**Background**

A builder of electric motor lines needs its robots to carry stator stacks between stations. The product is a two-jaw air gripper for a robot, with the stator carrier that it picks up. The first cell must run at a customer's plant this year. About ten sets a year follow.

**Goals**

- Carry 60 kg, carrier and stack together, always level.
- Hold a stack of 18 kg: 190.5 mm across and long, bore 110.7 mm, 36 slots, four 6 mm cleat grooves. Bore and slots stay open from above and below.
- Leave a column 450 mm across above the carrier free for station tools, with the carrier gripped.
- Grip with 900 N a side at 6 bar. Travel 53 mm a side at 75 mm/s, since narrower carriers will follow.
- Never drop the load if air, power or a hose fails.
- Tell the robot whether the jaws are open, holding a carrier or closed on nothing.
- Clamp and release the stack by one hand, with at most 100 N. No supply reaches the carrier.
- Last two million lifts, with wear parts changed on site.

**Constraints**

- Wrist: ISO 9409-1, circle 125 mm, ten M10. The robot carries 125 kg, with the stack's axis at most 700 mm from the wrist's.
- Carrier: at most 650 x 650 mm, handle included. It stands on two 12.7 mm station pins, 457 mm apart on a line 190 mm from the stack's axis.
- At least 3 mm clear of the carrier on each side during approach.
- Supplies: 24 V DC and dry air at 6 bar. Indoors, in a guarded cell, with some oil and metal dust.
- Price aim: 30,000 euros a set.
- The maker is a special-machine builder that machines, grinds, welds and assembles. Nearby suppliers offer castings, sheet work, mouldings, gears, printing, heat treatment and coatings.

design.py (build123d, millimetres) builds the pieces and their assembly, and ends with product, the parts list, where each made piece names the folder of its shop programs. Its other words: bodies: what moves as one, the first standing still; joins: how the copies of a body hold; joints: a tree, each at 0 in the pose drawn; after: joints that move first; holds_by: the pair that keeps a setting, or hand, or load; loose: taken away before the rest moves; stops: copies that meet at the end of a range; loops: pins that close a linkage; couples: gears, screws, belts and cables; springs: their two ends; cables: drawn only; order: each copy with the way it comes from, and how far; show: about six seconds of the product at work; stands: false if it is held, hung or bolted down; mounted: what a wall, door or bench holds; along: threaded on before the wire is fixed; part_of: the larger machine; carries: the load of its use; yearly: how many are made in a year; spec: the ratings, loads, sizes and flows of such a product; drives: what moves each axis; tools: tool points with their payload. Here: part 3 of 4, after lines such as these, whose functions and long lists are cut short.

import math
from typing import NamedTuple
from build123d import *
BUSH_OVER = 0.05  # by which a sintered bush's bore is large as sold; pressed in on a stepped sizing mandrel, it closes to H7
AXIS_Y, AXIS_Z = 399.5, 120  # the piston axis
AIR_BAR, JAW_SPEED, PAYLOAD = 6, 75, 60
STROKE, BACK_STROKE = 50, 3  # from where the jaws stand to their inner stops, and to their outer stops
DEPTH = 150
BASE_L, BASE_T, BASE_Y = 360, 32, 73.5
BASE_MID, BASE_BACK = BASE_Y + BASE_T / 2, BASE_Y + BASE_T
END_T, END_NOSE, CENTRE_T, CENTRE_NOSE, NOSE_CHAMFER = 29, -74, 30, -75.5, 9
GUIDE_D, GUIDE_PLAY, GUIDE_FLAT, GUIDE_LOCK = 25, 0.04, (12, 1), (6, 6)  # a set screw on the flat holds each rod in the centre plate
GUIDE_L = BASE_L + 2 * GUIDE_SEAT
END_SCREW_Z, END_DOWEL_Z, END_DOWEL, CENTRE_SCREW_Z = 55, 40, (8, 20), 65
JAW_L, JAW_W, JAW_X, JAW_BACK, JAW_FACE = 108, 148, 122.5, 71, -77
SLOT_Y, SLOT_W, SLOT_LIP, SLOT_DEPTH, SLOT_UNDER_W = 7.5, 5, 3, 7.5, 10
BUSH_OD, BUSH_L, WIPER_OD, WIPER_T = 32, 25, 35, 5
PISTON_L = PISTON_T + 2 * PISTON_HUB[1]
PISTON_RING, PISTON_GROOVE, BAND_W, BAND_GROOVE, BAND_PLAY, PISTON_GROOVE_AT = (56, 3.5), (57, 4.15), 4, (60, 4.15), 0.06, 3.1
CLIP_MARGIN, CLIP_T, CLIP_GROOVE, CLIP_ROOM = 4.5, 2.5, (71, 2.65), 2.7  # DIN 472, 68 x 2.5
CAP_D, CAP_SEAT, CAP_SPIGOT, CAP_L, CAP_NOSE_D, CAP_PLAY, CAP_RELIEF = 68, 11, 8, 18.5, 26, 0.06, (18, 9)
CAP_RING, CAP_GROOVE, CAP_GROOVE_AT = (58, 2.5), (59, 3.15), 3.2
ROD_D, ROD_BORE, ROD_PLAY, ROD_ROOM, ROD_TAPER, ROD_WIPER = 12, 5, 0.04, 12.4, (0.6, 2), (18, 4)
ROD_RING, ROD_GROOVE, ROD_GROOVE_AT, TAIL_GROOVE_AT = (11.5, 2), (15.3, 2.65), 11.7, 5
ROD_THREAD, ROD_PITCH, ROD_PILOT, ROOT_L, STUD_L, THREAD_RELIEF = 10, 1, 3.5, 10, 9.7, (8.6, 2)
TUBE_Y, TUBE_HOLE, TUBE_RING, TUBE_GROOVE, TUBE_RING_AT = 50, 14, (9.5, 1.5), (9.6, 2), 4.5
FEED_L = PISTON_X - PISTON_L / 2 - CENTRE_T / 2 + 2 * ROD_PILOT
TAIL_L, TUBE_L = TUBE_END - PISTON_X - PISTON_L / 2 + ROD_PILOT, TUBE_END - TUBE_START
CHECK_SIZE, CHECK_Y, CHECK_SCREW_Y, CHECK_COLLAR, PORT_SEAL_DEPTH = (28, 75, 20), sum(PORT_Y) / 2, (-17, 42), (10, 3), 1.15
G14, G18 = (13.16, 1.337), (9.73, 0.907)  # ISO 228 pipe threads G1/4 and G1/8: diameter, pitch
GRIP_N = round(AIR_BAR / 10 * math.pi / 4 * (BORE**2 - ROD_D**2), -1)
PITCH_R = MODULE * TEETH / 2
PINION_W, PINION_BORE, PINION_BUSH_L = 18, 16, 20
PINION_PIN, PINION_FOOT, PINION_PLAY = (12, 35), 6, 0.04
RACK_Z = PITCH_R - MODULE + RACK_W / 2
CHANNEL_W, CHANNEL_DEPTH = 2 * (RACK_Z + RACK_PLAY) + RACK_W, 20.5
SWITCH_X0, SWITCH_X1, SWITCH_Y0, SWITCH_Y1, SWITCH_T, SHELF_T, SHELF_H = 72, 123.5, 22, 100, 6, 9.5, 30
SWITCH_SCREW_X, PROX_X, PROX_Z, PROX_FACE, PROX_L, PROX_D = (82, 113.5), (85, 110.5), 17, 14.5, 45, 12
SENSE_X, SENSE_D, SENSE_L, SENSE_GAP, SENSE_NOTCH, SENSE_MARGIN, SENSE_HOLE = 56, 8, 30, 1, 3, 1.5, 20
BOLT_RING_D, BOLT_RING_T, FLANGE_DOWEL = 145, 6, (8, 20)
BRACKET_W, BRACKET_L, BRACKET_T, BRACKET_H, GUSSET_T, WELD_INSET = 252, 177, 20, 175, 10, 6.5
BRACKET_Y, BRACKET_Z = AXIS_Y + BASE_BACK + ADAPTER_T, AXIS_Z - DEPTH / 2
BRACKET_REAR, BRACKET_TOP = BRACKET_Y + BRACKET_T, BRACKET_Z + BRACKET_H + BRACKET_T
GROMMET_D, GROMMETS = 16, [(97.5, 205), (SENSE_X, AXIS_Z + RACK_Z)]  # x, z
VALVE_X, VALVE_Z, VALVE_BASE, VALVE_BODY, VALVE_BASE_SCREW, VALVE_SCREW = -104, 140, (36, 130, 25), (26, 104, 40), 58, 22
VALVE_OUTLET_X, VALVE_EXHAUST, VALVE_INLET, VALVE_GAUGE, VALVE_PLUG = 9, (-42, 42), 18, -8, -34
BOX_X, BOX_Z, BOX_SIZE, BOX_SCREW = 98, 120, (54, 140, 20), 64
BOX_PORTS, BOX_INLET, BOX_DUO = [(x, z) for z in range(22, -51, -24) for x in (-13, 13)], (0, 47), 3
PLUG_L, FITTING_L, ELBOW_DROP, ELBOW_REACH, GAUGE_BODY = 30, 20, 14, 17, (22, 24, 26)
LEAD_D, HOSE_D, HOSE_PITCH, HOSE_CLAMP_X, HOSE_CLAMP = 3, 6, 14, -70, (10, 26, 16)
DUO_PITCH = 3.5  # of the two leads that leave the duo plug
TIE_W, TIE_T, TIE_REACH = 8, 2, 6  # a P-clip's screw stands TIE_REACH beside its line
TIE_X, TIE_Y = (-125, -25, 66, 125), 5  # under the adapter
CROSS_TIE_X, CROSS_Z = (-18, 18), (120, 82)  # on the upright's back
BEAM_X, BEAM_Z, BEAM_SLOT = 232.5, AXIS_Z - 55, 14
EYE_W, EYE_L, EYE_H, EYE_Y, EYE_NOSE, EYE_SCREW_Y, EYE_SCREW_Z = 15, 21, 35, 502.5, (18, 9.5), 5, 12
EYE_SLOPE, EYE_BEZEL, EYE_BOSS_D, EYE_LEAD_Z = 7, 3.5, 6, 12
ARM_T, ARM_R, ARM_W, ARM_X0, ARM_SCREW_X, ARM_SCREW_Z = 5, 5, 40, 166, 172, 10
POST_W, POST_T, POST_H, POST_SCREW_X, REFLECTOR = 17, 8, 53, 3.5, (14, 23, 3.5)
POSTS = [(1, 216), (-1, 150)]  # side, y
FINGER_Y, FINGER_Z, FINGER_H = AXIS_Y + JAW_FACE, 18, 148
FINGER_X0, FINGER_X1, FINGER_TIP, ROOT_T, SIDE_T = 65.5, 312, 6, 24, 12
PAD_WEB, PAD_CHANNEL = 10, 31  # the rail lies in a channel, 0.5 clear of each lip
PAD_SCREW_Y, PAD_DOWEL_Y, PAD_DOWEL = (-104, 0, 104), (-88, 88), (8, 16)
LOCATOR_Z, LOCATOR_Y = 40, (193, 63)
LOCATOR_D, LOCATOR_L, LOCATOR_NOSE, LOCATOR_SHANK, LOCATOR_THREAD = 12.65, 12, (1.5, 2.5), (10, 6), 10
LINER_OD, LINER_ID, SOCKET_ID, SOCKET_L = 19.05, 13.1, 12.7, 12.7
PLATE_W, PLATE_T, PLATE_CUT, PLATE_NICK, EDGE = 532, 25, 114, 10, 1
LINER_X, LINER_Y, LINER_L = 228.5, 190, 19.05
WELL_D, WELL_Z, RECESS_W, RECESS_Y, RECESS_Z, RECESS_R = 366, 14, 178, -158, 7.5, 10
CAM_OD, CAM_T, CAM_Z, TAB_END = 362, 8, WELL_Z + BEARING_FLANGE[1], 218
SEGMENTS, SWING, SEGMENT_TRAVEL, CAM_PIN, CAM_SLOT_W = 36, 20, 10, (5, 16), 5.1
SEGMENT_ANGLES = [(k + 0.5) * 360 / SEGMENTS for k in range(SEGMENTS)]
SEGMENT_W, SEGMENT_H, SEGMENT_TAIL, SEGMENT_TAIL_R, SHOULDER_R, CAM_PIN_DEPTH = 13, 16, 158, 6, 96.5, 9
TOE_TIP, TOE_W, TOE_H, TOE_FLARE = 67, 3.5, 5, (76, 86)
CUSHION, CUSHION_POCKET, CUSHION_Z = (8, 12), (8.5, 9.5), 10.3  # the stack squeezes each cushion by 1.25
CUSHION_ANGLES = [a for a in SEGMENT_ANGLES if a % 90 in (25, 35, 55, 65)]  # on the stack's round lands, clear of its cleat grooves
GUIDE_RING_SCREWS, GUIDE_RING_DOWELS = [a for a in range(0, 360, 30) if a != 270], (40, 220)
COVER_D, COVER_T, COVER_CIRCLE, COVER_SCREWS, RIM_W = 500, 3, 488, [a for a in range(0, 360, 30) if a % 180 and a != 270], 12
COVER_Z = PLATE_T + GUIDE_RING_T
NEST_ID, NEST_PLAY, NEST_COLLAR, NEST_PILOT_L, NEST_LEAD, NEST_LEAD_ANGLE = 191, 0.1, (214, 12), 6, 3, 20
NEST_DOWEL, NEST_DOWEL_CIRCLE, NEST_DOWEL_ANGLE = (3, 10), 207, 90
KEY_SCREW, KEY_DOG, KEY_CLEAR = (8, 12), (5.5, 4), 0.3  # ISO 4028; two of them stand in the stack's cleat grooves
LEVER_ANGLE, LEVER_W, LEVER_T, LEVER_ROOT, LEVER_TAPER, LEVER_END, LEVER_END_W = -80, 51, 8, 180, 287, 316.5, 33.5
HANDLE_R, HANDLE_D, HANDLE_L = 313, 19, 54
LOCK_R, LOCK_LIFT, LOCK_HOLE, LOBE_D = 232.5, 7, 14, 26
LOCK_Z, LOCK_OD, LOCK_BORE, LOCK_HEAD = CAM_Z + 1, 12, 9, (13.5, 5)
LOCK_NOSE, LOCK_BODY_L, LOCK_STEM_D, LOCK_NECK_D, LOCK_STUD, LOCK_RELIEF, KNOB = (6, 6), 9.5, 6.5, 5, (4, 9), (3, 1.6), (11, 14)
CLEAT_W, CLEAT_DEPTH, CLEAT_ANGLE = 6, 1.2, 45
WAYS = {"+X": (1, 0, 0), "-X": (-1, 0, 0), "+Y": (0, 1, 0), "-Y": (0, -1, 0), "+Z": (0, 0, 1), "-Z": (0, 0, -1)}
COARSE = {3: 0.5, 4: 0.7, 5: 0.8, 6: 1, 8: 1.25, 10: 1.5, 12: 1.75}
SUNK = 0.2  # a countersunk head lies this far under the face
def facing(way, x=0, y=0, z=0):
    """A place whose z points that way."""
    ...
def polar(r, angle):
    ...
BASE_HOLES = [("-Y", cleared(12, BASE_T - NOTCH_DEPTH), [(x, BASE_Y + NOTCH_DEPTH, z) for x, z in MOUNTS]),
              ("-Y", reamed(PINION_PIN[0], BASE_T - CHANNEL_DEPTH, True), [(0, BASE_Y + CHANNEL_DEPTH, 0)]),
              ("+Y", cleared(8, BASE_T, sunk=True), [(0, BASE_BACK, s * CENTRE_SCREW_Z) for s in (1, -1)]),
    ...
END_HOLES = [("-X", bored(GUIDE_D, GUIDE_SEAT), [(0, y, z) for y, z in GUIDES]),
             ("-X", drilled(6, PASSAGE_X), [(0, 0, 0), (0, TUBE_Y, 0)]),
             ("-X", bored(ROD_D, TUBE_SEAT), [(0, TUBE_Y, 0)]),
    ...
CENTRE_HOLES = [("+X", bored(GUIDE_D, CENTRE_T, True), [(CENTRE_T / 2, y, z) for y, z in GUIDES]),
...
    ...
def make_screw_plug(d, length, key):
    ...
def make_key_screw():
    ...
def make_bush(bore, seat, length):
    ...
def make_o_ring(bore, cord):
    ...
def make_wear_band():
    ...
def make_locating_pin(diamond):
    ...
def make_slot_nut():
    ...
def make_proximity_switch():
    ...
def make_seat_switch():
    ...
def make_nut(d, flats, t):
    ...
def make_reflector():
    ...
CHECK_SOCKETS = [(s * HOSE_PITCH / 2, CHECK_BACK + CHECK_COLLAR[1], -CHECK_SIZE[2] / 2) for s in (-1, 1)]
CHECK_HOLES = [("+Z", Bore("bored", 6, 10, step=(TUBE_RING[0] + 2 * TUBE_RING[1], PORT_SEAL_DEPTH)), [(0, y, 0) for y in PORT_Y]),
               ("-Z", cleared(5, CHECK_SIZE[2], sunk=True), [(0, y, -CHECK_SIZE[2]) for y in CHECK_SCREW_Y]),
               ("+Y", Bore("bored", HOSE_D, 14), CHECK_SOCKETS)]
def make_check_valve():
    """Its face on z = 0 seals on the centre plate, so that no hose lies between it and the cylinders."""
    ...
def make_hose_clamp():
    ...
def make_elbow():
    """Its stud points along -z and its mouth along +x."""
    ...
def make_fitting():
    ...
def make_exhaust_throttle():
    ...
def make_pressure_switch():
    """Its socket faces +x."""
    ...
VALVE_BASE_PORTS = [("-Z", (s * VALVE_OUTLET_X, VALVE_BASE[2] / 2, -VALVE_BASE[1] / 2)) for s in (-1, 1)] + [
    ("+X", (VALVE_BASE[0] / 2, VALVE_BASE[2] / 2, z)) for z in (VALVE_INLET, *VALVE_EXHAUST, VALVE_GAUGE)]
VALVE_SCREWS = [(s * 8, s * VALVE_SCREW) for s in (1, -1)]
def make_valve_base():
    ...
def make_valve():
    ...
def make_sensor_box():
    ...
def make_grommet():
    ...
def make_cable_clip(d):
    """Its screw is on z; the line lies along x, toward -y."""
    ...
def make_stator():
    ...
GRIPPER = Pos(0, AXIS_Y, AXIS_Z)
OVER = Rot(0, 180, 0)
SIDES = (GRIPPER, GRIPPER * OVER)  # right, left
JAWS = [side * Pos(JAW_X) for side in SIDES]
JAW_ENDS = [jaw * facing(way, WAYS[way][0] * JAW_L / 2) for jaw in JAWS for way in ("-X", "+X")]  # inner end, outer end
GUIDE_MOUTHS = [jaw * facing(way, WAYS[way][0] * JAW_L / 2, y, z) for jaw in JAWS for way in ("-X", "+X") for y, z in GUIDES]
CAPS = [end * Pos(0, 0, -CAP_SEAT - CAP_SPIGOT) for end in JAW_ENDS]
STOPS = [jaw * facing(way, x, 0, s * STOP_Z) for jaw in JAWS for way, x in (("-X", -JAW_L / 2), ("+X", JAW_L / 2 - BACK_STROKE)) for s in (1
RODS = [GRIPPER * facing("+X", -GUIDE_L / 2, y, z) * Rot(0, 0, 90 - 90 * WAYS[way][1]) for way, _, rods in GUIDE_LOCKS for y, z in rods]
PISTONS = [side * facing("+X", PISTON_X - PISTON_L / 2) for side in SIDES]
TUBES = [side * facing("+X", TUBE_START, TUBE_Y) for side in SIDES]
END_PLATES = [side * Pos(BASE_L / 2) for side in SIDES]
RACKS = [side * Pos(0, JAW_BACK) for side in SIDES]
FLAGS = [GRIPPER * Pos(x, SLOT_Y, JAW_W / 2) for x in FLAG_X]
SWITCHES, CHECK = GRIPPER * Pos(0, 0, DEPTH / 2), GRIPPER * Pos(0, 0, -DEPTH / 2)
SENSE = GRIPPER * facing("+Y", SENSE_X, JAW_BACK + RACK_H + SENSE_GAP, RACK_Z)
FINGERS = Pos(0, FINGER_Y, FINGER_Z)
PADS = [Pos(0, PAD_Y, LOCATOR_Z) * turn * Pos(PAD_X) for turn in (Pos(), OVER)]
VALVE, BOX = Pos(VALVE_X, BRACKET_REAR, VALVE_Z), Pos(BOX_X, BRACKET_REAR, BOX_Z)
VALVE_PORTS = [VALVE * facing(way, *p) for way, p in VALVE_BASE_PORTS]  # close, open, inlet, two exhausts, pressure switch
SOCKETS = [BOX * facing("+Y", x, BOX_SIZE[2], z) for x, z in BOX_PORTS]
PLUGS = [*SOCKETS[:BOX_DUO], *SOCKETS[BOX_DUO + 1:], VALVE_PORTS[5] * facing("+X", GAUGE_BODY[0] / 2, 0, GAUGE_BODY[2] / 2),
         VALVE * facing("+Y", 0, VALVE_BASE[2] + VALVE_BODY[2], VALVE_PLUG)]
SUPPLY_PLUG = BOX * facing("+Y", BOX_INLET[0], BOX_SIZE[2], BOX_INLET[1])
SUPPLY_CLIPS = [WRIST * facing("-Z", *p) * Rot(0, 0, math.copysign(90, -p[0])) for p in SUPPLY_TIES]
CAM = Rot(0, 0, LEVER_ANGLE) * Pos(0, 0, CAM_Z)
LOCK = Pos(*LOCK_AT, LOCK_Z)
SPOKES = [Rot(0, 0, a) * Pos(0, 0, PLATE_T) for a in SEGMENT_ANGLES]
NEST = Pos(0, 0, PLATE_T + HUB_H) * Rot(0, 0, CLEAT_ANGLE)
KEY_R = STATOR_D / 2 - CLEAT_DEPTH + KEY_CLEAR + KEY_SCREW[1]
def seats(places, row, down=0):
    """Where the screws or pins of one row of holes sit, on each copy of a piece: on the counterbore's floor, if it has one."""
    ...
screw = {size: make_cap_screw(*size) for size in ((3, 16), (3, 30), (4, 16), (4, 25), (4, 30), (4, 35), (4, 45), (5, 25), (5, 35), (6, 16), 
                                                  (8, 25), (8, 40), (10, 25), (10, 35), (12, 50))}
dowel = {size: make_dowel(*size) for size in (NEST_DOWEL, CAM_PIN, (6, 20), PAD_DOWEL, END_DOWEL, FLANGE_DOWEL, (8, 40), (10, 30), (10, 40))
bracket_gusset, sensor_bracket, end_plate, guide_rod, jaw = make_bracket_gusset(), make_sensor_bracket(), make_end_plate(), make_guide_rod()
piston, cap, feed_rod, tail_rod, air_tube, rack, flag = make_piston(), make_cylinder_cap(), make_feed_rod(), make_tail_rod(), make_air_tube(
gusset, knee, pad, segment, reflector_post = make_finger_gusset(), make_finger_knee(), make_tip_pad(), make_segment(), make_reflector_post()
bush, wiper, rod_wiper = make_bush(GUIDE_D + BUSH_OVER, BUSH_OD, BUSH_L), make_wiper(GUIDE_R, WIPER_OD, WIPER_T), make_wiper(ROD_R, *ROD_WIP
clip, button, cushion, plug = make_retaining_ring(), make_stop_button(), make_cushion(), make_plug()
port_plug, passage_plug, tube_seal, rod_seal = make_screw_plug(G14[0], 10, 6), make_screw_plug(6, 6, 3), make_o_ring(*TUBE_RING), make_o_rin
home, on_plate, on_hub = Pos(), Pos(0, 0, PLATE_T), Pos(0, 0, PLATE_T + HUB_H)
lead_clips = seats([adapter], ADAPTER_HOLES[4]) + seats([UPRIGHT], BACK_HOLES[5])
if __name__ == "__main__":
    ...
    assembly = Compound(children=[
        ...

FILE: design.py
        *[place * screw[8, 40] for place in seats([GRIPPER], BASE_HOLES[2])],  # Centre screw
        *[place * end_plate for place in END_PLATES],  # End plate
        *[place * screw[10, 35] for place in seats(END_PLATES, END_HOLES[4]) if place.position.Y > AXIS_Y + BASE_Y],  # End screw
        *[place * screw[10, 25] for place in seats(END_PLATES, END_HOLES[4]) if place.position.Y < AXIS_Y + BASE_Y],  # Rod screw
        *[place * dowel[END_DOWEL] for place in seats(SIDES, BASE_HOLES[8], BASE_HOLES[8][1].depth)],  # End dowel
        *[place * guide_rod for place in RODS],  # Guide rod
        *[place * facing("+X", GUIDE_R - GUIDE_FLAT[1] + GUIDE_LOCK[1], 0, GUIDE_L / 2) * make_screw_plug(*GUIDE_LOCK, 3) for place in RODS],  # Rod set screw
        *[place * port_plug for place in seats([GRIPPER], CENTRE_HOLES[9]) + seats(END_PLATES, END_HOLES[6])],  # Port plug
        *[place * passage_plug for place in seats([GRIPPER], CENTRE_HOLES[7], 1) + [p * Pos(0, 0, PISTON_L - ROD_PILOT - STUD_L) * OVER for p in PISTONS]],  # Passage plug
        *[place * piston for place in PISTONS],  # Piston
        *[place * Pos(0, 0, PISTON_RING_Z) * make_o_ring(*PISTON_RING) for place in PISTONS],  # Piston seal
        *[place * Pos(0, 0, BAND_Z - BAND_W / 2) * make_wear_band() for place in PISTONS],  # Wear band
        *[place * Pos(0, 0, ROD_PILOT) * OVER * feed_rod for place in PISTONS],  # Feed rod
        *[place * Pos(0, 0, PISTON_L - ROD_PILOT) * tail_rod for place in PISTONS],  # Tail rod
        *[place * air_tube for place in TUBES],  # Air tube
        *[place * Pos(0, 0, z) * tube_seal for place in TUBES for z in (TUBE_RING_AT, TUBE_L - TUBE_RING_AT)],  # Tube seal
        *[place * facing("+X", TAIL_GROOVE_AT) * rod_seal for place in END_PLATES],  # Tail seal
        *[place * jaw for place in JAWS],  # Jaw
        *[place * Pos(0, 0, -WIPER_T - BUSH_L) * bush for place in GUIDE_MOUTHS],  # Guide bush
        *[place * Pos(0, 0, -WIPER_T) * wiper for place in GUIDE_MOUTHS],  # Wiper
        *[place * button for place in STOPS],  # Stop button
        *[place * cap for place in CAPS],  # Cylinder cap
        *[place * Pos(0, 0, CAP_GROOVE_AT) * make_o_ring(*CAP_RING) for place in CAPS],  # Cap seal
        *[place * Pos(0, 0, ROD_GROOVE_AT) * rod_seal for place in CAPS],  # Rod seal
        *[place * Pos(0, 0, CAP_L - ROD_WIPER[1]) * rod_wiper for place in CAPS],  # Rod wiper
        *[place * Pos(0, 0, -CLIP_MARGIN - CLIP_T) * clip for place in JAW_ENDS],  # Retaining ring
        *[place * rack for place in RACKS],  # Rack
        *[place * screw[6, 25] for place in seats(RACKS, RACK_HOLES[0])],  # Rack screw
        *[place * dowel[6, 20] for place in seats(JAWS, JAW_HOLES[10], JAW_HOLES[10][1].depth)],  # Rack dowel
        GRIPPER * facing("+Y", 0, BASE_Y + (CHANNEL_DEPTH - PINION_W) / 2) * make_pinion(),  # Pinion-1
        GRIPPER * facing("+Y", 0, BASE_Y + (CHANNEL_DEPTH - PINION_BUSH_L) / 2) * make_bush(PINION_PIN[0] + BUSH_OVER, PINION_BORE, PINION_BUSH_L),  # Pinion bush-1
        GRIPPER * facing("+Y", 0, BASE_Y - PINION_FOOT) * make_pinion_pin(),  # Pinion pin-1
        SENSE * make_seat_switch(),  # Seat switch-1
        GRIPPER * facing("+Y", SENSE_X, BASE_BACK, RACK_Z) * make_nut(SENSE_D, 13, 4),  # Seat switch nut-1
        SWITCHES * make_switch_bracket(),  # Switch bracket-1
        *[place * screw[6, 16] for place in seats([SWITCHES], SWITCH_HOLES[0])],  # Switch bracket screw
        *[SWITCHES * facing("+Y", x, PROX_FACE, PROX_Z) * make_proximity_switch() for x in PROX_X],  # Proximity switch
        *[place * make_nut(PROX_D, 17, 2.5) for place in seats([SWITCHES], SWITCH_HOLES[1])],  # Switch nut
        *[place * flag for place in FLAGS],  # Switch flag
        *[place * Pos(0, 0, -SLOT_LIP) * make_slot_nut() for place in FLAGS],  # Slot nut
        *[place * screw[3, 30] for place in seats(FLAGS, FLAG_HOLES[0])],  # Flag screw
        FINGERS * make_right_root(),  # Right root-1
        FINGERS * make_left_root(),  # Left root-1
        Pos(0, FINGER_TIP, FINGER_Z) * make_right_side(),  # Right side-1
        Pos(0, FINGER_TIP, FINGER_Z) * make_left_side(),  # Left side-1
        Pos(0, 0, FINGER_Z + FINGER_H + GUSSET_T / 2) * gusset,  # Right gusset-1
        Pos(0, 0, FINGER_Z + FINGER_H + GUSSET_T / 2) * OVER * gusset,  # Left gusset-1
        Pos(0, 0, FINGER_Z - GUSSET_T / 2) * knee,  # Right knee-1

        Pos(0, 0, FINGER_Z - GUSSET_T / 2) * OVER * knee,  # Left knee-1
        *[place * screw[10, 35] for side in (1, -1) for place in seats([FINGERS], root_holes(side)[0])],  # Finger screw
        *[place * dowel[10, 30] for place in seats(JAWS, JAW_HOLES[12], JAW_HOLES[12][1].depth)],  # Finger dowel
        PADS[0] * pad,  # Right pad-1
        PADS[1] * pad,  # Left pad-1
        *[place * make_countersunk_screw(8, 20) for place in seats(PADS, PAD_HOLES[0], SUNK)],  # Pad screw
        *[place * dowel[PAD_DOWEL] for place in seats(PADS, PAD_HOLES[1], PAD_WEB + PAD_DOWEL[1] / 2)],  # Pad dowel
        *[place * make_locating_pin(True) for k, place in enumerate(seats(PADS, PAD_HOLES[2])) if k != 1],  # Diamond pin
        seats(PADS, PAD_HOLES[2])[1] * make_locating_pin(False),  # Round pin-1
        *[place * make_countersunk_screw(6, 12) for place in seats(PADS, PAD_HOLES[3], SUNK)],  # Pin screw
        VALVE * make_valve_base(),  # Valve base-1
        *[VALVE * facing("+Y", 0, VALVE_BASE[2], s * VALVE_BASE_SCREW) * screw[5, 35] for s in (1, -1)],  # Valve base screw
        VALVE * Pos(0, VALVE_BASE[2]) * make_valve(),  # Valve-1
        *[VALVE * facing("+Y", x, VALVE_BASE[2] + VALVE_BODY[2], z) * screw[4, 45] for x, z in VALVE_SCREWS],  # Valve screw
        *[place * make_fitting() for place in VALVE_PORTS[:2]],  # Air fitting
        *[place * make_exhaust_throttle() for place in VALVE_PORTS[3:5]],  # Exhaust throttle
        VALVE_PORTS[5] * make_pressure_switch(),  # Pressure switch-1
        VALVE_PORTS[2] * make_elbow(),  # Air elbow-1
        CHECK * make_check_valve(),  # Check valve-1
        *[place * tube_seal for place in seats([CHECK], CHECK_HOLES[0], -PORT_SEAL_DEPTH / 2)],  # Port seal
        *[place * screw[5, 25] for place in seats([CHECK], CHECK_HOLES[1])],  # Check valve screw
        *[place * make_hose_clamp() for place in seats([GRIPPER], BASE_HOLES[12])],  # Hose clamp
        *[place * screw[4, 25] for place in seats([GRIPPER], BASE_HOLES[12], -HOSE_CLAMP[2])],  # Hose clamp screw
        BOX * make_sensor_box(),  # Sensor box-1
        *[BOX * facing("+Y", 0, BOX_SIZE[2], s * BOX_SCREW) * screw[4, 30] for s in (1, -1)],  # Box screw
        *[place * plug for place in PLUGS],  # Plug
        SUPPLY_PLUG * plug,  # Supply plug-1
        SOCKETS[BOX_DUO] * plug,  # Duo plug-1
        *[facing("+Y", x, BRACKET_Y, z) * make_grommet() for x, z in GROMMETS],  # Grommet
        *[place * make_cable_clip(LEAD_D) for place in lead_clips],  # Cable clip
        *[place * make_cable_clip(HOSE_D) for place in SUPPLY_CLIPS],  # Supply clip
        *[place * Pos(0, 0, TIE_T) * make_button_screw(4, 10) for place in lead_clips + SUPPLY_CLIPS],  # Clip screw
        home * make_carrier_plate(),  # Carrier plate-1
        *[place * make_bush(LINER_ID, LINER_OD, LINER_L) for place in seats([home], PLATE_HOLES[2], PLATE_T)],  # Liner bush
        on_plate * make_right_rail(),  # Right rail-1
        on_plate * make_left_rail(),  # Left rail-1
        *[place * screw[10, 35] for side in (1, -1) for place in seats([on_plate], rail_holes(side)[0])],  # Rail screw
        *[place * dowel[8, 40] for place in seats([home], PLATE_HOLES[1], PLATE_HOLES[1][1].depth)],  # Rail dowel
        *[place * make_bush(SOCKET_ID, LINER_OD, SOCKET_L) for side in (1, -1) for place in seats([on_plate], rail_holes(side)[2], SOCKET_L)],  # Rail bush
        *[Pos(s * BEAM_X, y, PLATE_T) * Rot(0, 0, 90 - 90 * s) * reflector_post for s, y in POSTS],  # Reflector post
        *[place * make_countersunk_screw(4, 35) for place in seats([home], PLATE_HOLES[7], SUNK)],  # Post screw
        *[Pos(s * BEAM_X, y + POST_T / 2, BEAM_Z) * make_reflector() for s, y in POSTS],  # Reflector
        Pos(0, 0, WELL_Z) * make_seat_ring(),  # Seat ring-1
        *[place * make_countersunk_screw(5, 20) for place in seats([Pos(0, 0, WELL_Z)], SEAT_HOLES[0], SUNK)],  # Seat screw
        Pos(0, 0, WELL_Z) * make_bearing_ring(),  # Bearing ring-1
        CAM * make_cam_ring(),  # Cam ring-1
        CAM * Pos(0, 0, -LEVER_T) * make_lever(),  # Lever-1
        CAM * Pos(HANDLE_R, 0, -LEVER_T) * make_lever_pin(),  # Lever pin-1
        *[place * make_countersunk_screw(5, 16) for place in seats([CAM], CAM_HOLES[0], SUNK)],  # Lever screw
        *[place * segment for place in SPOKES],  # Segment
        *[place * Pos(cam_pin_r(k), 0, CAM_PIN_DEPTH - CAM_PIN[1]) * dowel[CAM_PIN] for k, place in enumerate(SPOKES)],  # Cam pin
        *[Rot(0, 0, a) * facing("+X", SHOULDER_R + CUSHION_POCKET[1], 0, PLATE_T + CUSHION_Z) * cushion for a in CUSHION_ANGLES],  # Cushion
        on_plate * make_guide_ring(),  # Guide ring-1
        *[place * screw[5, 25] for place in seats([on_plate], GUIDE_RING_HOLES[0])],  # Guide ring screw
        *[place * dowel[6, 20] for place in seats([home], PLATE_HOLES[5], PLATE_HOLES[5][1].depth)],  # Guide ring dowel
        on_plate * make_rim_ring(),  # Rim ring-1
        Pos(0, 0, COVER_Z) * make_cover(),  # Cover-1
        *[place * screw[4, 35] for place in seats([on_plate], RIM_HOLES[0], -COVER_T)],  # Cover screw
        NEST * make_nest_ring(),  # Nest ring-1
        *[place * dowel[NEST_DOWEL] for place in seats([on_plate], GUIDE_RING_HOLES[3], NEST_DOWEL[1] / 2)],  # Nest dowel
        *[place * make_key_screw() for place in seats([NEST], NEST_HOLES[0], NEST_COLLAR[0] / 2 - KEY_R) + seats([NEST], NEST_HOLES[1], NEST_COLLAR[0] / 2 - KEY_R)],  # Key screw
        on_hub * make_cone_ring(),  # Cone ring-1
        *[place * screw[4, 16] for place in seats([on_hub], CONE_HOLES[0])],  # Cone screw
        LOCK * make_lock_bush(),  # Lock bush-1
        LOCK * make_lock_pin(),  # Lock pin-1
        LOCK * Pos(0, 0, LOCK_BODY_L) * make_lock_spring(),  # Lock spring-1
        LOCK * Pos(0, 0, LOCK_TOP) * make_lock_knob(),  # Lock knob-1
        Pos(0, 0, PLATE_T + TOE_H) * make_stator(),  # Stator-1
    ])


# ---------------------------------------------------------------- product
def copies(name, last, first=1):
    return [f"{name}-{k}" for k in range(first, last + 1)]


def half(name, count, side):
    """The copies of the right (0) or left (1) side, of which each has count."""
    return copies(name, count * (side + 1), count * side + 1)


def made(folder, material, finish, **more):
    return {"folder": folder, "material": material, "finish": finish, **more}


def painted(colour):
    return f"{colour} paint"


def anodised(colour):
    return f"{colour} anodised aluminium"


def bought(name, material, finish, grams, *threads, **more):
    return {"bought": name, "material": material, "finish": finish, "grams": grams, **({"threads": list(threads)} if threads else {}), **more}


def thread(male, size, start, way, length):
    return {"male": male, "d": size[0], "pitch": size[1], "from": list(start), "to": [p + w * length for p, w in zip(start, WAYS[way])]}


def inward(way):
    return {"+": "-", "-": "+"}[way[0]] + way[1]


def put(names, way="+Z", travel=60):
    return {"put": [names] if isinstance(names, str) else names, "from": list(WAYS[way] if isinstance(way, str) else way), "travel": travel}


def group(name, first, *steps):
    return {"group": name, "steps": [{"put": [first]}, *steps]}


def line(d, finish, *corners):
    """A cable or hose on the frame, through the corners, each rounded to a little over three diameters."""
    points = [Vector(c) for c in corners]
    ways = [(b - a).normalized() for a, b in zip(points, points[1:])]
    through = [(points[0], ways[0])]
    for corner, before, after in zip(points[1:], ways, ways[1:]):
        reach = 3.3 * d * math.tan(math.radians(before.get_angle(after)) / 2)
        through += [(corner - before * reach, before), (corner + after * reach, after)]
    through.append((points[-1], ways[-1]))
    return {"d": d, "finish": finish, "through": [["frame", [round(v, 2) for v in p], [round(v, 3) for v in way]] for p, way in through]}


ALUMINIUM, ORIGIN, FINE = "aluminium 6061-T6", (0, 0, 0), (ROD_THREAD, ROD_PITCH)
BLUE, GREY, OLIVE, TAN, GREEN, PURPLE, SILVER = "#62658e", "#747479", "#717119", "#8c6f56", "#548e54", "#8e548e", "#8e8e8e"
PIN_THREAD = thread(False, (6, COARSE[6]), (0, 0, -LOCATOR_SHANK[1]), "+Z", LOCATOR_THREAD)
HANDS = (("Right", "right", "+X"), ("Left", "left", "-X"))  # name, body, outward way
PINS = (["Diamond pin-1", "Round pin-1"], ["Diamond pin-2", "Diamond pin-3"])  # only the round one sets the carrier along y
PLUG_ENDS = [(place * Pos(0, 0, PLUG_L)).position for place in PLUGS]
DUO_ENDS = [(SOCKETS[BOX_DUO] * Pos(0, s * DUO_PITCH / 2, PLUG_L)).position for s in (-1, 1)]  # upper, lower
LEAD_Z, LEAD_Y, CROSS_Y = BRACKET_Z - LEAD_D / 2 - 1, AXIS_Y + BASE_BACK + TIE_Y + TIE_REACH + LEAD_D / 2, BRACKET_REAR + LEAD_D / 2 + 1
LOOP_Y, FAR_LOOP_Y, INNER_LANE, OUTER_LANE = 605, 626, 44, 72.5  # the leads keep out of the way of the wrist bolts


def hose(k):
    mouth, end = (CHECK * Pos(CHECK_SOCKETS[k])).position, (VALVE_PORTS[k] * Pos(0, 0, FITTING_L)).position
    y = AXIS_Y + BASE_MID + mouth.X
    return line(HOSE_D, "blue plastic", mouth, (mouth.X, y, mouth.Z), (end.X, y, mouth.Z), (end.X, end.Y, mouth.Z), end)


def supply_line(finish, start, clip):
    """The end of the robot's dress pack, from the rear edge of the bracket."""
    held = (clip * Pos(0, -TIE_REACH - HOSE_D / 2, HOSE_D / 2 + 1)).position
    return line(HOSE_D, finish, start, (start.X, FAR_LOOP_Y, start.Z), (held.X, held.Y - 25, held.Z), (held.X, BRACKET_Y + BRACKET_L, held.Z))


def switch_lead(k):
    x, z, end, (middle, level) = PROX_X[k], AXIS_Z + DEPTH / 2 + PROX_Z, PLUG_ENDS[k], GROMMETS[0]
    through = middle + (4.4 * k - 2.2)
    return line(3.5, "dark grey rubber", (x, AXIS_Y + PROX_FACE + PROX_L, z), (x, AXIS_Y + BASE_Y, z), (through, BRACKET_Y - 12, level), (through, BRACKET_REAR + 15, level),
                (end.X, LOOP_Y - 25, level), (end.X, LOOP_Y, level), (end.X, LOOP_Y, end.Z), end)


def seat_lead(end):
    start = (SENSE * Pos(0, 0, SENSE_L)).position
    return line(LEAD_D, "dark grey rubber", start, (start.X, BRACKET_REAR + 14, start.Z), (OUTER_LANE, LOOP_Y - 28, start.Z), (OUTER_LANE, LOOP_Y, start.Z), (end.X, LOOP_Y, end.Z), end)


def laser_lead(side, end):
    x, back, under, z = side * BEAM_X, EYE_Y + EYE_L, BRACKET_Y + ARM_T / 2, BEAM_Z + EYE_LEAD_Z
    return line(LEAD_D, "black rubber", (x, back, z), (x, back + 10.5, z), (x, back + 10.5, BEAM_Z - 8), (x, under, LEAD_Z), (side * ARM_SCREW_X, under, LEAD_Z),
                (side * (ARM_X0 - 14), LEAD_Y, LEAD_Z), (end.X, LEAD_Y, LEAD_Z), (end.X, LOOP_Y, LEAD_Z), (end.X, LOOP_Y, end.Z), end)


def cross_lead(start, lane, z, loop, end):
    """From the valve gear to the box, clipped along the upright."""
    turn = start.Y + 3.5 * LEAD_D
    return line(LEAD_D, "black rubber", start, (start.X, turn, start.Z), (-lane, turn, z), (-lane, CROSS_Y, z), (INNER_LANE, CROSS_Y, z), (INNER_LANE, loop, z), (end.X, loop, end.Z), end)


def coil_link(start, end):
    """Carries the closing coil's core on from the duo plug to its own socket."""
    return line(LEAD_D, "black rubber", start, (start.X, LOOP_Y, start.Z), (end.X, LOOP_Y, end.Z), end)


def jaw_steps(k):
    """One jaw with its cylinder, its end plate and its finger, built aside."""
    name, body, out = HANDS[k]
    back, up = inward(out), ("+Z", "-Z")[k]
    caps = [group(f"{body} cap {n}", f"Cylinder cap-{n}", put(f"Cap seal-{n}", inward(way), 20), put(f"Rod seal-{n}", way, 20), put(f"Rod wiper-{n}", way, 20))
            for n, way in ((2 * k + 1, back), (2 * k + 2, out))]
    piston = group(f"{body} piston", f"Tail rod-{k + 1}", put(f"Passage plug-{k + 2}", back, 20), put(f"Piston-{k + 1}", back, 30), put(f"Wear band-{k + 1}", back, 20),
                   put(f"Piston seal-{k + 1}", out, 120), put(f"Feed rod-{k + 1}", back, 30))
    ends = [step for n, way in ((2 * k, back), (2 * k + 1, out)) for step in (
        put(half("Guide bush", 3, n), way, 50), put(half("Wiper", 3, n), way, 20), put(half("Stop button", 2, n), way, 20))]
    flags = [put(copies("Slot nut", 2), out, 120), put(copies("Switch flag", 2), up, 20), put(copies("Flag screw", 2), up, 40)] if k == 0 else []
    jaw = group(f"{body} jaw", f"Jaw-{k + 1}", *ends, put(f"@{body} cap {2 * k + 1}", back, 30), put(f"Retaining ring-{2 * k + 1}", back, 20), put(f"@{body} piston", out, 200),
                put(f"@{body} cap {2 * k + 2}", out, 60), put(f"Retaining ring-{2 * k + 2}", out, 40), put(half("Rack dowel", 2, k), "+Y", 30), put(f"Rack-{k + 1}", "+Y", 30),
                put(half("Rack screw", 2, k), "+Y", 40), put(half("Finger dowel", 2, k), "-Y", 30), *flags)
    tube = group(f"{body} tube", f"Air tube-{k + 1}", put(f"Tube seal-{2 * k + 1}", back, 20), put(f"Tube seal-{2 * k + 2}", out, 20))
    end = group(f"{body} end", f"End plate-{k + 1}", put(f"Tail seal-{k + 1}", back, 20), put(f"Port plug-{k + 3}", "+Y", 30))
    pad = group(f"{body} pad", f"{name} pad-1", put(PINS[k], back, 30), put(half("Pin screw", 2, k), out, 30))
    finger = group(f"{body} finger", f"{name} root-1", put(f"{name} side-1", "-Y", 20), put(f"{name} gusset-1", "+Z", 20), put(f"{name} knee-1", "-Z", 20),
                   put(half("Pad dowel", 2, k), back, 30), put(f"@{body} pad", back, 30), put(half("Pad screw", 3, k), back, 30))
    return [*caps, piston, jaw, tube, end, pad, finger]


def jaw_body(k):
    name = HANDS[k][0]
    counts = {"Jaw": 1, "Guide bush": 6, "Wiper": 6, "Stop button": 4, "Cylinder cap": 2, "Cap seal": 2, "Rod seal": 2, "Rod wiper": 2, "Retaining ring": 2, "Rack": 1, "Rack screw": 2,
              "Rack dowel": 2, "Finger screw": 4, "Finger dowel": 2, "Pad screw": 3, "Pad dowel": 2, "Pin screw": 2}
    return [c for piece, count in counts.items() for c in half(piece, count, k)] + PINS[k] + [f"{name} {piece}-1" for piece in ("root", "side", "gusset", "knee", "pad")]


def jaw_joins(k):
    name, jaw = HANDS[k][0], f"Jaw-{k + 1}"
    pressed = [c for piece, count in (("Guide bush", 6), ("Wiper", 6), ("Stop button", 4), ("Rack dowel", 2), ("Finger dowel", 2)) for c in half(piece, count, k)]
    welds = [("root", "side"), ("root", "gusset"), ("side", "gusset"), ("root", "knee"), ("side", "knee")]  # TIG fillets, drawn without their beads
    feed, tail, piston = (f"{piece}-{k + 1}" for piece in ("Feed rod", "Tail rod", "Piston"))
    # Anaerobic sealant closes and locks these threads; the first is of low strength, and comes undone for a change of seals.
    sealed = [(feed, "Centre plate-1"), (feed, piston), (tail, piston), (f"Passage plug-{k + 2}", tail)]
    return [*[[c, jaw, "press"] for c in pressed], *[[f"{name} {a}-1", f"{name} {b}-1", "weld"] for a, b in welds], *[[a, b, "glue"] for a, b in sealed],
            *[[c, f"{name} side-1", "press"] for c in half("Pad dowel", 2, k)], *[[pin, f"{name} pad-1", "press"] for pin in PINS[k]],
            *[[wiper, cap, "press"] for wiper, cap in zip(half("Rod wiper", 2, k), half("Cylinder cap", 2, k))],
            *[[c, f"{name} rail-1", "press"] for c in half("Rail bush", 2, k)]]


CARRIER_COUNTS = {"Carrier plate": 1, "Liner bush": 2, "Right rail": 1, "Left rail": 1, "Rail screw": 6, "Rail dowel": 4, "Rail bush": 4, "Reflector post": 2, "Post screw": 2, "Reflector": 2,
                  "Seat ring": 1, "Seat screw": 6, "Bearing ring": 1, "Guide ring": 1, "Guide ring screw": len(GUIDE_RING_SCREWS), "Guide ring dowel": 2, "Rim ring": 1, "Cover": 1,
                  "Cover screw": len(COVER_SCREWS), "Nest ring": 1, "Nest dowel": 1, "Key screw": 2, "Cone ring": 1, "Cone screw": 6, "Lock bush": 1, "Lock spring": 1}
NUMBERED = list(enumerate(SEGMENT_ANGLES, 1))
CUSHIONS = {k: [f"Cushion-{CUSHION_ANGLES.index(a) + 1}"] if a in CUSHION_ANGLES else [] for k, a in NUMBERED}  # by segment
LEAD_CLIPS = len(TIE_X) + len(CROSS_TIE_X) * len(CROSS_Z)

product = {
    "name": "Motor stator handling gripper",
    "yearly": 10,
    "part_of": "six-axis industrial robot",  # it works in the robot's guarded cell: the jaws have no guard of their own
    "stands": False,
    "mounted": ["Wrist flange-1"],
    # The rods and air tubes are bare steel and the segments phosphated
    "pieces": {
        "Wrist flange": made("wrist_flange", "steel C45", painted(PURPLE)),
        "Bolt ring": made("bolt_ring", "structural steel S355", "blackened steel"),
        "Bracket top": made("bracket_top", ALUMINIUM, painted(GREY)),
        "Bracket back": made("bracket_back", ALUMINIUM, painted(GREY)),
        "Bracket gusset": made("bracket_gusset", ALUMINIUM, painted(GREY)),
        "Adapter plate": made("adapter_plate", ALUMINIUM, anodised(GREY)),
        "Sensor bracket": made("sensor_bracket", "mild steel S235", painted(GREY)),
        "Gripper base": made("gripper_base", ALUMINIUM, anodised(BLUE)),
        "Centre plate": made("centre_plate", ALUMINIUM, anodised(BLUE), threads=[thread(False, FINE, (ROD_PILOT - CENTRE_T / 2, 0, 0), "+X", CENTRE_T - 2 * ROD_PILOT)]),
        "End plate": made("end_plate", ALUMINIUM, anodised(BLUE)),
        "Guide rod": made("guide_rod", "hardened shaft steel", f"{BLUE} steel"),
        "Jaw": made("jaw", ALUMINIUM, anodised(BLUE)),
        "Piston": made("piston", "brass C360", "brass", threads=[thread(False, FINE, (0, 0, ROD_PILOT), "+Z", PISTON_L - 2 * ROD_PILOT)]),
        "Cylinder cap": made("cylinder_cap", ALUMINIUM, "aluminium"),
        "Feed rod": made("feed_rod", "stainless steel 304", f"{BLUE} stainless steel", threads=[thread(True, FINE, ORIGIN, "-Z", STUD_L), thread(True, FINE, (0, 0, FEED_L), "+Z", ROOT_L)]),
        "Tail rod": made("tail_rod", "stainless steel 304", f"{BLUE} stainless steel", threads=[thread(True, FINE, ORIGIN, "-Z", STUD_L)]),
        "Air tube": made("air_tube", "stainless steel 304", f"{BLUE} stainless steel"),
        "Rack": made("rack", "alloy steel 42CrMo4", "blackened steel"),
        "Pinion": made("pinion", "alloy steel 42CrMo4", "blackened steel"),
        "Pinion pin": made("pinion_pin", "alloy steel 42CrMo4", "steel"),
        "Switch bracket": made("switch_bracket", ALUMINIUM, anodised(BLUE), threads=[thread(False, (PROX_D, 1), (x, SWITCH_Y0, PROX_Z), "+Y", SHELF_T) for x in PROX_X]),
        "Switch flag": made("switch_flag", "mild steel S235", painted(BLUE)),
        **{f"{name} {piece}": made(folder.format(body), material, painted(colour)) for (name, body, _), colour in zip(HANDS, (TAN, OLIVE)) for piece, folder, material in (
            ("root", "{}_root", ALUMINIUM), ("side", "{}_side", ALUMINIUM), ("gusset", "finger_gusset", ALUMINIUM), ("knee", "finger_knee", ALUMINIUM), ("pad", "tip_pad", "wear steel 450 HB"))},
        "Carrier plate": made("carrier_plate", ALUMINIUM, anodised(GREEN)),
        "Right rail": made("right_rail", "steel C45", painted(GREEN)),
        "Left rail": made("left_rail", "steel C45", painted("#548e8e")),
        "Reflector post": made("reflector_post", ALUMINIUM, anodised(OLIVE)),
        "Seat ring": made("seat_ring", "steel C45", "blackened steel"),
        "Bearing ring": made("bearing_ring", "phosphor bronze", "bronze"),
        "Cam ring": made("cam_ring", "wear steel 450 HB", "blackened steel"),
        "Lever": made("lever", "mild steel S235", painted("#54548e")),
        "Lever pin": made("lever_pin", "mild steel S235", painted(PURPLE)),
        "Segment": made("segment", "alloy steel 42CrMo4", f"{TAN} phosphated steel"),
        "Guide ring": made("guide_ring", ALUMINIUM, anodised(SILVER)),
        "Rim ring": made("rim_ring", ALUMINIUM, anodised(SILVER)),
        "Cover": made("cover", "aluminium 5052-H32", anodised("#8e8e54")),
        "Nest ring": made("nest_ring", "steel C45", painted("#8e5454")),
        "Cone ring": made("cone_ring", "steel C45", painted("#8e8e71")),
        "Lock bush": made("lock_bush", "phosphor bronze", "bronze"),
        "Lock pin": made("lock_pin", "stainless steel 303", "stainless steel", threads=[thread(True, (4, COARSE[4]), (0, 0, LOCK_TOP), "+Z", LOCK_STUD[1])]),
        "Lock knob": made("lock_knob", ALUMINIUM, anodised("#6e431c"), threads=[thread(False, (4, COARSE[4]), ORIGIN, "+Z", KNOB[1])]),
        "Lock spring": made("lock_spring", "spring steel", "steel"),
        **{name: {"bought": size} for name, size in {
            "Flange screw": "ISO4762 M6x35", "Adapter screw": "ISO4762 M8x25", "Mounting screw": "ISO4762 M12x50", "Sensor bracket screw": "ISO7380 M5x16", "Sensor screw": "ISO4762 M3x16",
            "Centre screw": "ISO4762 M8x40", "End screw": "ISO4762 M10x35", "Rod screw": "ISO4762 M10x25", "Rack screw": "ISO4762 M6x25", "Switch bracket screw": "ISO4762 M6x16", "Flag screw": "ISO4762 M3x30",
            "Finger screw": "ISO4762 M10x35", "Pad screw": "ISO10642 M8x20", "Pin screw": "ISO10642 M6x12", "Valve base screw": "ISO4762 M5x35", "Valve screw": "ISO4762 M4x45", "Box screw": "ISO4762 M4x30",
            "Rail screw": "ISO4762 M10x35", "Post screw": "ISO10642 M4x35", "Seat screw": "ISO10642 M5x20", "Lever screw": "ISO10642 M5x16", "Guide ring screw": "ISO4762 M5x25",
            "Cover screw": "ISO4762 M4x35", "Cone screw": "ISO4762 M4x16", "Clip screw": "ISO7380 M4x10", "Passage plug": "ISO4026 M6x6",
            "Rod set screw": "ISO4026 M%gx%g" % GUIDE_LOCK, "Check valve screw": "ISO4762 M5x25", "Hose clamp screw": "ISO4762 M4x25", "Seat switch nut": "ISO4035 M8x1",
            "Mounting dowel": "ISO2338 10x40", "End dowel": "ISO2338 %gx%g" % END_DOWEL, "Rack dowel": "ISO2338 6x20", "Finger dowel": "ISO2338 10x30", "Pad dowel": "ISO2338 %gx%g" % PAD_DOWEL,
            "Rail dowel": "ISO2338 8x40", "Guide ring dowel": "ISO2338 6x20", "Flange dowel": "ISO2338 %gx%g" % FLANGE_DOWEL, "Nest dowel": "ISO2338 %gx%g" % NEST_DOWEL,
            "Piston seal": "ORING %gx%g" % PISTON_RING, "Cap seal": "ORING %gx%g" % CAP_RING, "Rod seal": "ORING %gx%g" % ROD_RING, "Tube seal": "ORING %gx%g" % TUBE_RING,
            "Tail seal": "ORING %gx%g" % ROD_RING, "Port seal": "ORING %gx%g" % TUBE_RING}.items()},
        "Key screw": bought("dog point set screw ISO 4028, M%g x %g" % KEY_SCREW, "alloy steel 42CrMo4", "blackened steel", 3.3,
                            thread(True, (KEY_SCREW[0], COARSE[KEY_SCREW[0]]), ORIGIN, "-Z", KEY_SCREW[1] - KEY_DOG[1])),
        "Cam pin": bought("hardened dowel pin ISO 8734, %g m6 x %g" % CAM_PIN, "bearing steel 100Cr6", "steel", 2.4),
        "Cushion": bought("solid urethane bumper %g x %g, 80 Shore A" % CUSHION, "TPU", "black rubber", 0.7),
        "Guide bush": bought("oil-filled bronze bush ISO 2795, 25 x 32 x 25", "sintered bronze", "bronze", 53),
        "Pinion bush": bought("oil-filled bronze bush ISO 2795, 12 x 16 x 20", "sintered bronze", "bronze", 12),
        "Wiper": bought("steel-cased urethane rod wiper 25 x 35 x 5", "TPU", "black rubber", 6),
        "Rod wiper": bought("steel-cased urethane rod wiper 12 x 18 x 4", "TPU", "black rubber", 1.5),
        "Wear band": bought("slit PTFE piston guide ring 63 x 60 x 4", "PTFE", "dark grey plastic", 3, flexible=True),
        "Retaining ring": bought("circlip DIN 472, 68 x 2.5", "spring steel", "blackened steel", 18, flexible=True),
        "Stop button": bought("hardened rest button 10 x 3.5, shank 6", "steel C45", "blackened steel", 4),
        "Diamond pin": bought("hardened diamond locating pin 0.498 in, shank 10 tapped M6", "tool steel O1", "steel", 11, PIN_THREAD),
        "Round pin": bought("hardened round locating pin 0.498 in, shank 10 tapped M6", "tool steel O1", "steel", 13, PIN_THREAD),
        "Rail bush": bought("hardened jig bush 0.500 x 0.750 x 0.500 in", "tool steel O1", "steel", 16),
        "Liner bush": bought("hardened liner bush 0.516 x 0.750 x 0.750 in", "tool steel O1", "steel", 22),
        "Port plug": bought("socket plug G1/4 with thread seal", "mild steel S235", "zinc steel", 9, thread(True, G14, ORIGIN, "-Z", 10)),
        "Slot nut": bought("T-slot nut M3", "mild steel S235", "zinc steel", 3, thread(False, (3, COARSE[3]), ORIGIN, "-Z", 4)),
        "Proximity switch": bought("inductive proximity switch M12 x 1, 4 mm, PNP, 10-30 V 10 mA, with lead", "brass C360", painted(BLUE), 25, thread(True, (PROX_D, 1), (0, 0, 1), "+Z", PROX_L - 15)),
        "Seat switch": bought("inductive proximity switch M8 x 1, flush, 2 mm, PNP, 10-30 V 10 mA, with lead", "stainless steel 303", "stainless steel", 12,
                              thread(True, (SENSE_D, 1), ORIGIN, "+Z", SENSE_L - 4)),
        "Switch nut": bought("sensor lock nut M12 x 1", "brass C360", "nickel", 3, thread(False, (PROX_D, 1), ORIGIN, "+Z", 2.5)),
        "Laser sensor": bought("polarised retro-reflective laser sensor, PNP, 10-30 V 15 mA, with lead", "ABS", f"{OLIVE} plastic", 23),
        "Reflector": bought("self-adhesive reflector 23 x 14", "acrylic", "#8b2424 plastic", 2),
        "Valve": bought("5/2 double solenoid valve 24 V 1.5 W, M12 socket", "aluminium A380", "aluminium", 260,
                        thread(False, (12, 1), (0, VALVE_BODY[2], VALVE_PLUG), "-Y", 9)),
        "Valve base": bought("single valve sub-base G1/8", ALUMINIUM, "aluminium", 270,
                             *[thread(False, G18, p, inward(way), 8) for way, p in VALVE_BASE_PORTS], *[thread(False, (4, COARSE[4]), (x, VALVE_BASE[2], z), "-Y", 7) for x, z in VALVE_SCREWS]),
        "Air fitting": bought("push-in fitting G1/8 for 6 mm hose", "brass C360", "nickel", 10, thread(True, G18, ORIGIN, "-Z", 6)),
        "Air elbow": bought("swivel push-in elbow G1/8 for 6 mm hose", "brass C360", "nickel", 15, thread(True, G18, ORIGIN, "-Z", 6)),

        "Check valve": bought("flange-mounted double pilot check valve with manual bleed, push-in 6 mm", ALUMINIUM, "aluminium", 130),
        "Hose clamp": bought("twin clamp for 6 mm hose", "PP", "black plastic", 3),
        "Exhaust throttle": bought("exhaust throttle with silencer G1/8", "brass C360", "brass", 15, thread(True, G18, ORIGIN, "-Z", 6)),
        "Pressure switch": bought("pressure switch 0-10 bar G1/8, PNP, 24 V 20 mA, M12 socket", "PA6-GF30", "black plastic", 40, thread(True, G18, ORIGIN, "-Z", 6),
                                  thread(False, (12, 1), (GAUGE_BODY[0] / 2, 0, GAUGE_BODY[2] / 2), "-X", 9)),
        "Sensor box": bought("passive distribution box, eight M12 sockets with one signal each and a 12-pin M12 inlet, 24 V 1.5 A", "PBT-GF30", "dark grey plastic", 220,
                             *[thread(False, (12, 1), (x, BOX_SIZE[2], z), "-Y", 9) for x, z in (*BOX_PORTS, BOX_INLET)]),
        "Plug": bought("M12 A-coded cable plug, 4 A", "PA6", "black plastic", 14, thread(True, (12, 1), ORIGIN, "-Z", 8)),
        "Supply plug": bought("M12 12-pin cable plug, 1.5 A", "PA6", "black plastic", 16, thread(True, (12, 1), ORIGIN, "-Z", 8)),
        "Duo plug": bought("M12 A-coded cable plug with entries for two 3 mm leads, 4 A", "PA6", "black plastic", 14, thread(True, (12, 1), ORIGIN, "-Z", 8)),
        "Cable clip": bought("nylon P-clip for a 3 mm lead", "PA6", "black plastic", 0.4),
        "Supply clip": bought("nylon P-clip for a 6 mm line", "PA6", "black plastic", 0.6),
        "Grommet": bought("slit cable grommet 16 x 20", "rubber NBR", "black rubber", 3),
        "Stator": bought("stator lamination stack, 36 slots, 190.5 x 110.7 x 190.5", "electrical steel M400-50A", painted("#8e1919"), 18100, prop=True),
    },
    "bodies": {
        "frame": ["Wrist flange-1"],
        "right jaw": jaw_body(0) + copies("Switch flag", 2) + copies("Slot nut", 2) + copies("Flag screw", 2),
        "left jaw": jaw_body(1),
        "pinion": ["Pinion-1", "Pinion bush-1"],
        "carrier": [c for piece, count in CARRIER_COUNTS.items() for c in copies(piece, count)],
        "cam": ["Cam ring-1", "Lever-1", "Lever pin-1", *copies("Lever screw", 4)],
        "lock": ["Lock pin-1", "Lock knob-1"],
        "stator": ["Stator-1"],
        **{f"segment {k}": [f"Segment-{k}", f"Cam pin-{k}", *CUSHIONS[k]] for k, _ in NUMBERED},
    },
    # All screws go in with thread locker, and the dowels slide in their second piece; neither is listed
    "joins": [
        ["Bracket top-1", "Bracket back-1", "weld"],  # TIG: the corner's groove is filled first and dressed flush, the rest are fillets; drawn without their beads
        *[[plate, web, "weld"] for plate in ("Bracket top-1", "Bracket back-1") for web in copies("Bracket gusset", 2)],
        *[[c, "Gripper base-1", "press"] for c in copies("Mounting dowel", 2) + copies("End dowel", 4)],
        *[[c, "Wrist flange-1", "press"] for c in copies("Flange dowel", 2)], ["Nest dowel-1", "Guide ring-1", "press"],
        ["Passage plug-1", "Centre plate-1", "glue"], ["Lock knob-1", "Lock pin-1", "glue"], *[[c, "Nest ring-1", "glue"] for c in copies("Key screw", 2)],  # anaerobic, in the threads
        ["Pinion pin-1", "Centre plate-1", "press"], ["Pinion bush-1", "Pinion-1", "press"],
        *jaw_joins(0), *jaw_joins(1),
        *[[c, "Carrier plate-1", "press"] for c in copies("Liner bush", 2) + copies("Rail dowel", 4) + copies("Guide ring dowel", 2)],
        *[[f"Reflector-{k}", f"Reflector post-{k}", "glue"] for k in (1, 2)],
        ["Bearing ring-1", "Seat ring-1", "press"], ["Lock bush-1", "Rim ring-1", "press"], ["Lever pin-1", "Lever-1", "weld"],
        *[join for k, _ in NUMBERED for join in ([f"Cam pin-{k}", f"Segment-{k}", "press"], *[[c, f"Segment-{k}", "glue"] for c in CUSHIONS[k]])],
    ],
    "joints": [
        {"name": "right jaw", "type": "slide", "on": "frame", "moves": "right jaw", "at": [JAW_X, AXIS_Y, AXIS_Z], "axis": [-1, 0, 0], "range": [-BACK_STROKE, STROKE]},
        {"name": "pinion", "type": "hinge", "on": "frame", "moves": "pinion", "at": [0, AXIS_Y + BASE_Y + CHANNEL_DEPTH / 2, AXIS_Z], "axis": [0, -1, 0]},
        {"name": "left jaw", "type": "slide", "on": "frame", "moves": "left jaw", "at": [-JAW_X, AXIS_Y, AXIS_Z], "axis": [1, 0, 0], "range": [-BACK_STROKE, STROKE]},
        # The carrier stands on its station's two pins while the robot brings the open fingers over its rails, 4 clear at each pin.
        {"name": "carrier", "type": "slide", "on": "frame", "moves": "carrier", "at": [0, 0, 0], "axis": [0, -1, 0], "range": [0, 300], "loose": True},
        {"name": "lock", "type": "slide", "on": "carrier", "moves": "lock", "at": [*LOCK_AT, LOCK_Z], "axis": [0, 0, 1], "range": [0, LOCK_LIFT]},
        # The knob is lifted only to start the lever open. One hand closes it, with about 80 N at the last, and the pin drops in by itself.
        {"name": "clamp lever", "type": "hinge", "on": "carrier", "moves": "cam", "at": [0, 0, CAM_Z], "axis": [0, 0, -1], "range": [0, SWING], "after": {"lock": LOCK_LIFT},
         "holds_by": ["Lock pin-1", "Lever-1"]},
        # The carrier is carried level, with the stack standing on the toes. Closed, sixteen cushions press on it with about 55 N each,
        # which holds 1.5 times its weight at a friction of 0.3; it lies loose only while the clamp is open
        {"name": "stator", "type": "slide", "on": "carrier", "moves": "stator", "at": [0, 0, PLATE_T + TOE_H], "axis": [0, 0, 1], "range": [0, 80], "loose": True},
        *[{"name": f"segment {k}", "type": "slide", "on": "carrier", "moves": f"segment {k}", "at": [*polar(cam_pin_r(k - 1), a), PLATE_T], "axis": [*polar(1, a), 0]} for k, a in NUMBERED],
    ],
    "stops": [
        *[{"joint": f"{body} jaw", "at": at, "between": [f"Stop button-{4 * k + n}", plate]}
          for k, (_, body, _) in enumerate(HANDS) for at, n, plate in ((-BACK_STROKE, 3, f"End plate-{k + 1}"), (STROKE, 1, "Centre plate-1"))],
        {"joint": "lock", "at": 0, "between": ["Lock knob-1", "Lock bush-1"]},
        {"joint": "lock", "at": LOCK_LIFT, "between": ["Lock pin-1", "Lock bush-1"]},
        *[{"joint": "clamp lever", "at": at, "between": ["Cam ring-1", "Cam pin-1"]} for at in (0, SWING)],
    ],
    "loops": [{"type": "slot", "between": ["cam", f"segment {k + 1}"], "at": [closed.X, closed.Y, CAM_Z + CAM_T / 2], "axis": [0, 0, 1], "along": list((opened - closed).normalized())}
              for k, (closed, opened) in enumerate(map(cam_slot, range(SEGMENTS)))],
    "couples": [
        {"follows": "pinion", "drive": "right jaw", "ratio": math.degrees(1 / PITCH_R), "between": ["Pinion-1", "Rack-1"]},
        {"follows": "left jaw", "drive": "pinion", "ratio": math.radians(PITCH_R), "between": ["Rack-2", "Pinion-1"]},
    ],
    "springs": [{"copy": "Lock spring-1", "from": ["lock", [*LOCK_AT, LOCK_Z + LOCK_BODY_L]], "to": ["carrier", [*LOCK_AT, COVER_Z]]}],
    # Rated is that force less the seals' friction; the guides' friction leaves about 990 N of it at each pad. The locating pins carry the load.
    "drives": [{"joint": "right jaw", "by": ["Piston-1", "Jaw-1"], "rated": 0.9 * GRIP_N, "peak": GRIP_N, "speed": JAW_SPEED, "brake": False}],
    "tools": [{"on": "Right pad-1", "at": [0, 0, LOCATOR_Z], "payload_kg": PAYLOAD}],
    # Supplies, from the robot's dress pack, each through a clip under the bracket: 24 V DC, 0.2 A, fused at 1 A in the controller, at the supply plug; dry air at 6 bar, at the elbow.
    # Sockets 1, 2 and 3: the open, closed and seat switches, 10 mA each, to inputs. Socket 5: the pressure switch, 20 mA, to an input.
    # Sockets 4 and 6: the valve's opening and closing coils, 63 mA each, from outputs that the robot's stop circuit cuts; the valve then stays as it is, and the check valve keeps the grip
    # if the air fails or a hose is torn. Sockets 7 and 8: the left and right laser sensors, 15 mA each, to inputs.
    # Each socket has 24 V on pin 1, 0 V on pin 3 and its signal on pin 4; pin 2 is free. The valve's lead ends in the duo plug on socket 4: its pin 3 (0 V) on pin 3,
    # its pin 2 (open) on pin 4, and its pin 4 (close) on the free terminal, from which the link goes to pin 4 of socket 6.
    # The seat switch is off from 1.5 out to 11.5 in. With the open switch it means that the pins are clear; alone, that they are home; the closed switch means that there is no carrier.
    # All lines lie on the frame
    "cables": [hose(0), hose(1), switch_lead(0), switch_lead(1), seat_lead(PLUG_ENDS[2]), laser_lead(-1, PLUG_ENDS[5]), laser_lead(1, PLUG_ENDS[6]),
               cross_lead(PLUG_ENDS[7], INNER_LANE, CROSS_Z[0], LOOP_Y, PLUG_ENDS[3]), cross_lead(PLUG_ENDS[8], OUTER_LANE, CROSS_Z[1], FAR_LOOP_Y, DUO_ENDS[0]),
               coil_link(DUO_ENDS[1], PLUG_ENDS[4]),
               supply_line("dark grey rubber", (SUPPLY_PLUG * Pos(0, 0, PLUG_L)).position, SUPPLY_CLIPS[0]),
               supply_line("blue plastic", (VALVE_PORTS[2] * Pos(ELBOW_REACH, 0, ELBOW_DROP)).position, SUPPLY_CLIPS[1])],
    "order": [
        *jaw_steps(0), *jaw_steps(1),
        group("pinion", "Pinion-1", put("Pinion bush-1", "+Y", 30)),
        group("check", "Check valve-1", put(copies("Port seal", 2), "+Z", 20)),
        group("gripper", "Centre plate-1", put("Passage plug-1", "+Y", 30), put("Pinion pin-1", "+Y", 30), put(copies("Port plug", 2), "+Z", 30),
              put(copies("Guide rod", 3), "+X", 220), put(copies("Rod set screw", 2), "+Y", 20), put("Rod set screw-3", "-Y", 20),
              put("@right tube", "+X", 30), put("@left tube", "-X", 30), put("@right jaw", "+X", 220), put("@left jaw", "-X", 220),
              put("@pinion", "+Y", 50), put("Gripper base-1", "+Y", 50), put(copies("Centre screw", 2), "+Y", 60),
              *[step for k, (_, body, out) in enumerate(HANDS) for step in (
                  put(half("End dowel", 2, k), out, 30), put(f"@{body} end", out, 30), put(half("End screw", 2, k) + half("Rod screw", 3, k), out, 50))],
              put("@check", "-Z", 20), put(copies("Check valve screw", 2), "-Z", 30), put("Seat switch-1", "+Y", 30), put("Seat switch nut-1", "+Y", 30),
              put(copies("Mounting dowel", 2), "+Y", 30), put("Adapter plate-1", "+Y", 50), put(copies("Adapter screw", 4), "+Y", 40)),
        # Each switch is first passed through the upright's hole, which its plug would not pass; the slit grommet closes round the leads last. Built aside
        group("switches", "Switch bracket-1", put(copies("Proximity switch", 2), "+Y", 100), put(copies("Switch nut", 2), "-Y", 20)),
        group("valve", "Valve base-1", put(copies("Air fitting", 2), "-Z", 20), put(["Air elbow-1", *copies("Exhaust throttle", 2), "Pressure switch-1"], "+X", 20),
              put("Valve-1", "+Y", 20), put(copies("Valve screw", 2), "+Y", 60)),
        group("lever", "Lever-1", put("Lever pin-1"), put("Cam ring-1", "+Z", 70), put(copies("Lever screw", 4), "+Z", 30)),
        *[group(f"segment {k}", f"Segment-{k}", put(f"Cam pin-{k}", "-Z", 20), *[put(c, (*polar(-1, a), 0), 40) for c in CUSHIONS[k]]) for k, a in NUMBERED],
        group("rim", "Rim ring-1", put("Lock bush-1", "+Z", 40), put("Lock spring-1", "-Z", 40), put("Lock pin-1", "-Z", 60), put("Lock knob-1", "+Z", 20)),
        group("nest", "Nest ring-1", *[put(f"Key screw-{k}", (*polar(s, CLEAT_ANGLE), 0), 20) for k, s in ((1, 1), (2, -1))]),
        group("plate", "Carrier plate-1", put(copies("Liner bush", 2) + copies("Rail dowel", 4) + copies("Guide ring dowel", 2), "+Z", 40),
              put("Seat ring-1"), put(copies("Seat screw", 6)), put("Bearing ring-1")),
        # The clamp is built upside down: each segment is laid in its groove, and the grooves' ends set all pins for the cam ring.
        group("carrier", "Guide ring-1", put("Nest dowel-1", "+Z", 20), *[put(f"@segment {k}", "-Z", 30) for k, _ in NUMBERED], put("@lever", "-Z", 70), put("@plate", "-Z", 70),
              put(copies("Guide ring screw", len(GUIDE_RING_SCREWS))), put("@rim"), put("Cover-1"), put(copies("Cover screw", len(COVER_SCREWS))),
              put("@nest"), put("Cone ring-1"), put(copies("Cone screw", 6)), put(["Right rail-1", "Left rail-1"]), put(copies("Rail screw", 6)),
              put(half("Rail bush", 2, 0), "+X", 20), put(half("Rail bush", 2, 1), "-X", 20), put(copies("Reflector post", 2)), put(copies("Post screw", 2), "-Z", 50),
              put(copies("Reflector", 2)), put("Stator-1", "+Z", 80)),
        group("flange", "Wrist flange-1", put(copies("Flange dowel", 2), "-Z", 30)),
        {"put": ["Bracket top-1"]}, put("Bracket back-1", "-Z", 20), put("Bracket gusset-1", "+X", 20), put("Bracket gusset-2", "-X", 20),
        put("@flange"), put("Bolt ring-1", "-Z", 20), put(copies("Flange screw", 4), "-Z", 50),
        put("@valve", "+Y", 170), put(copies("Valve base screw", 2), "+Y", 170), put("Sensor box-1", "+Y", 170), put(copies("Box screw", 2), "+Y", 170),
        put("@gripper", "-Y", 40), put(copies("Mounting screw", 4), "-Y", 220), put("@switches"), put(copies("Switch bracket screw", 2)), put(copies("Grommet", 2), "+Y", 30),
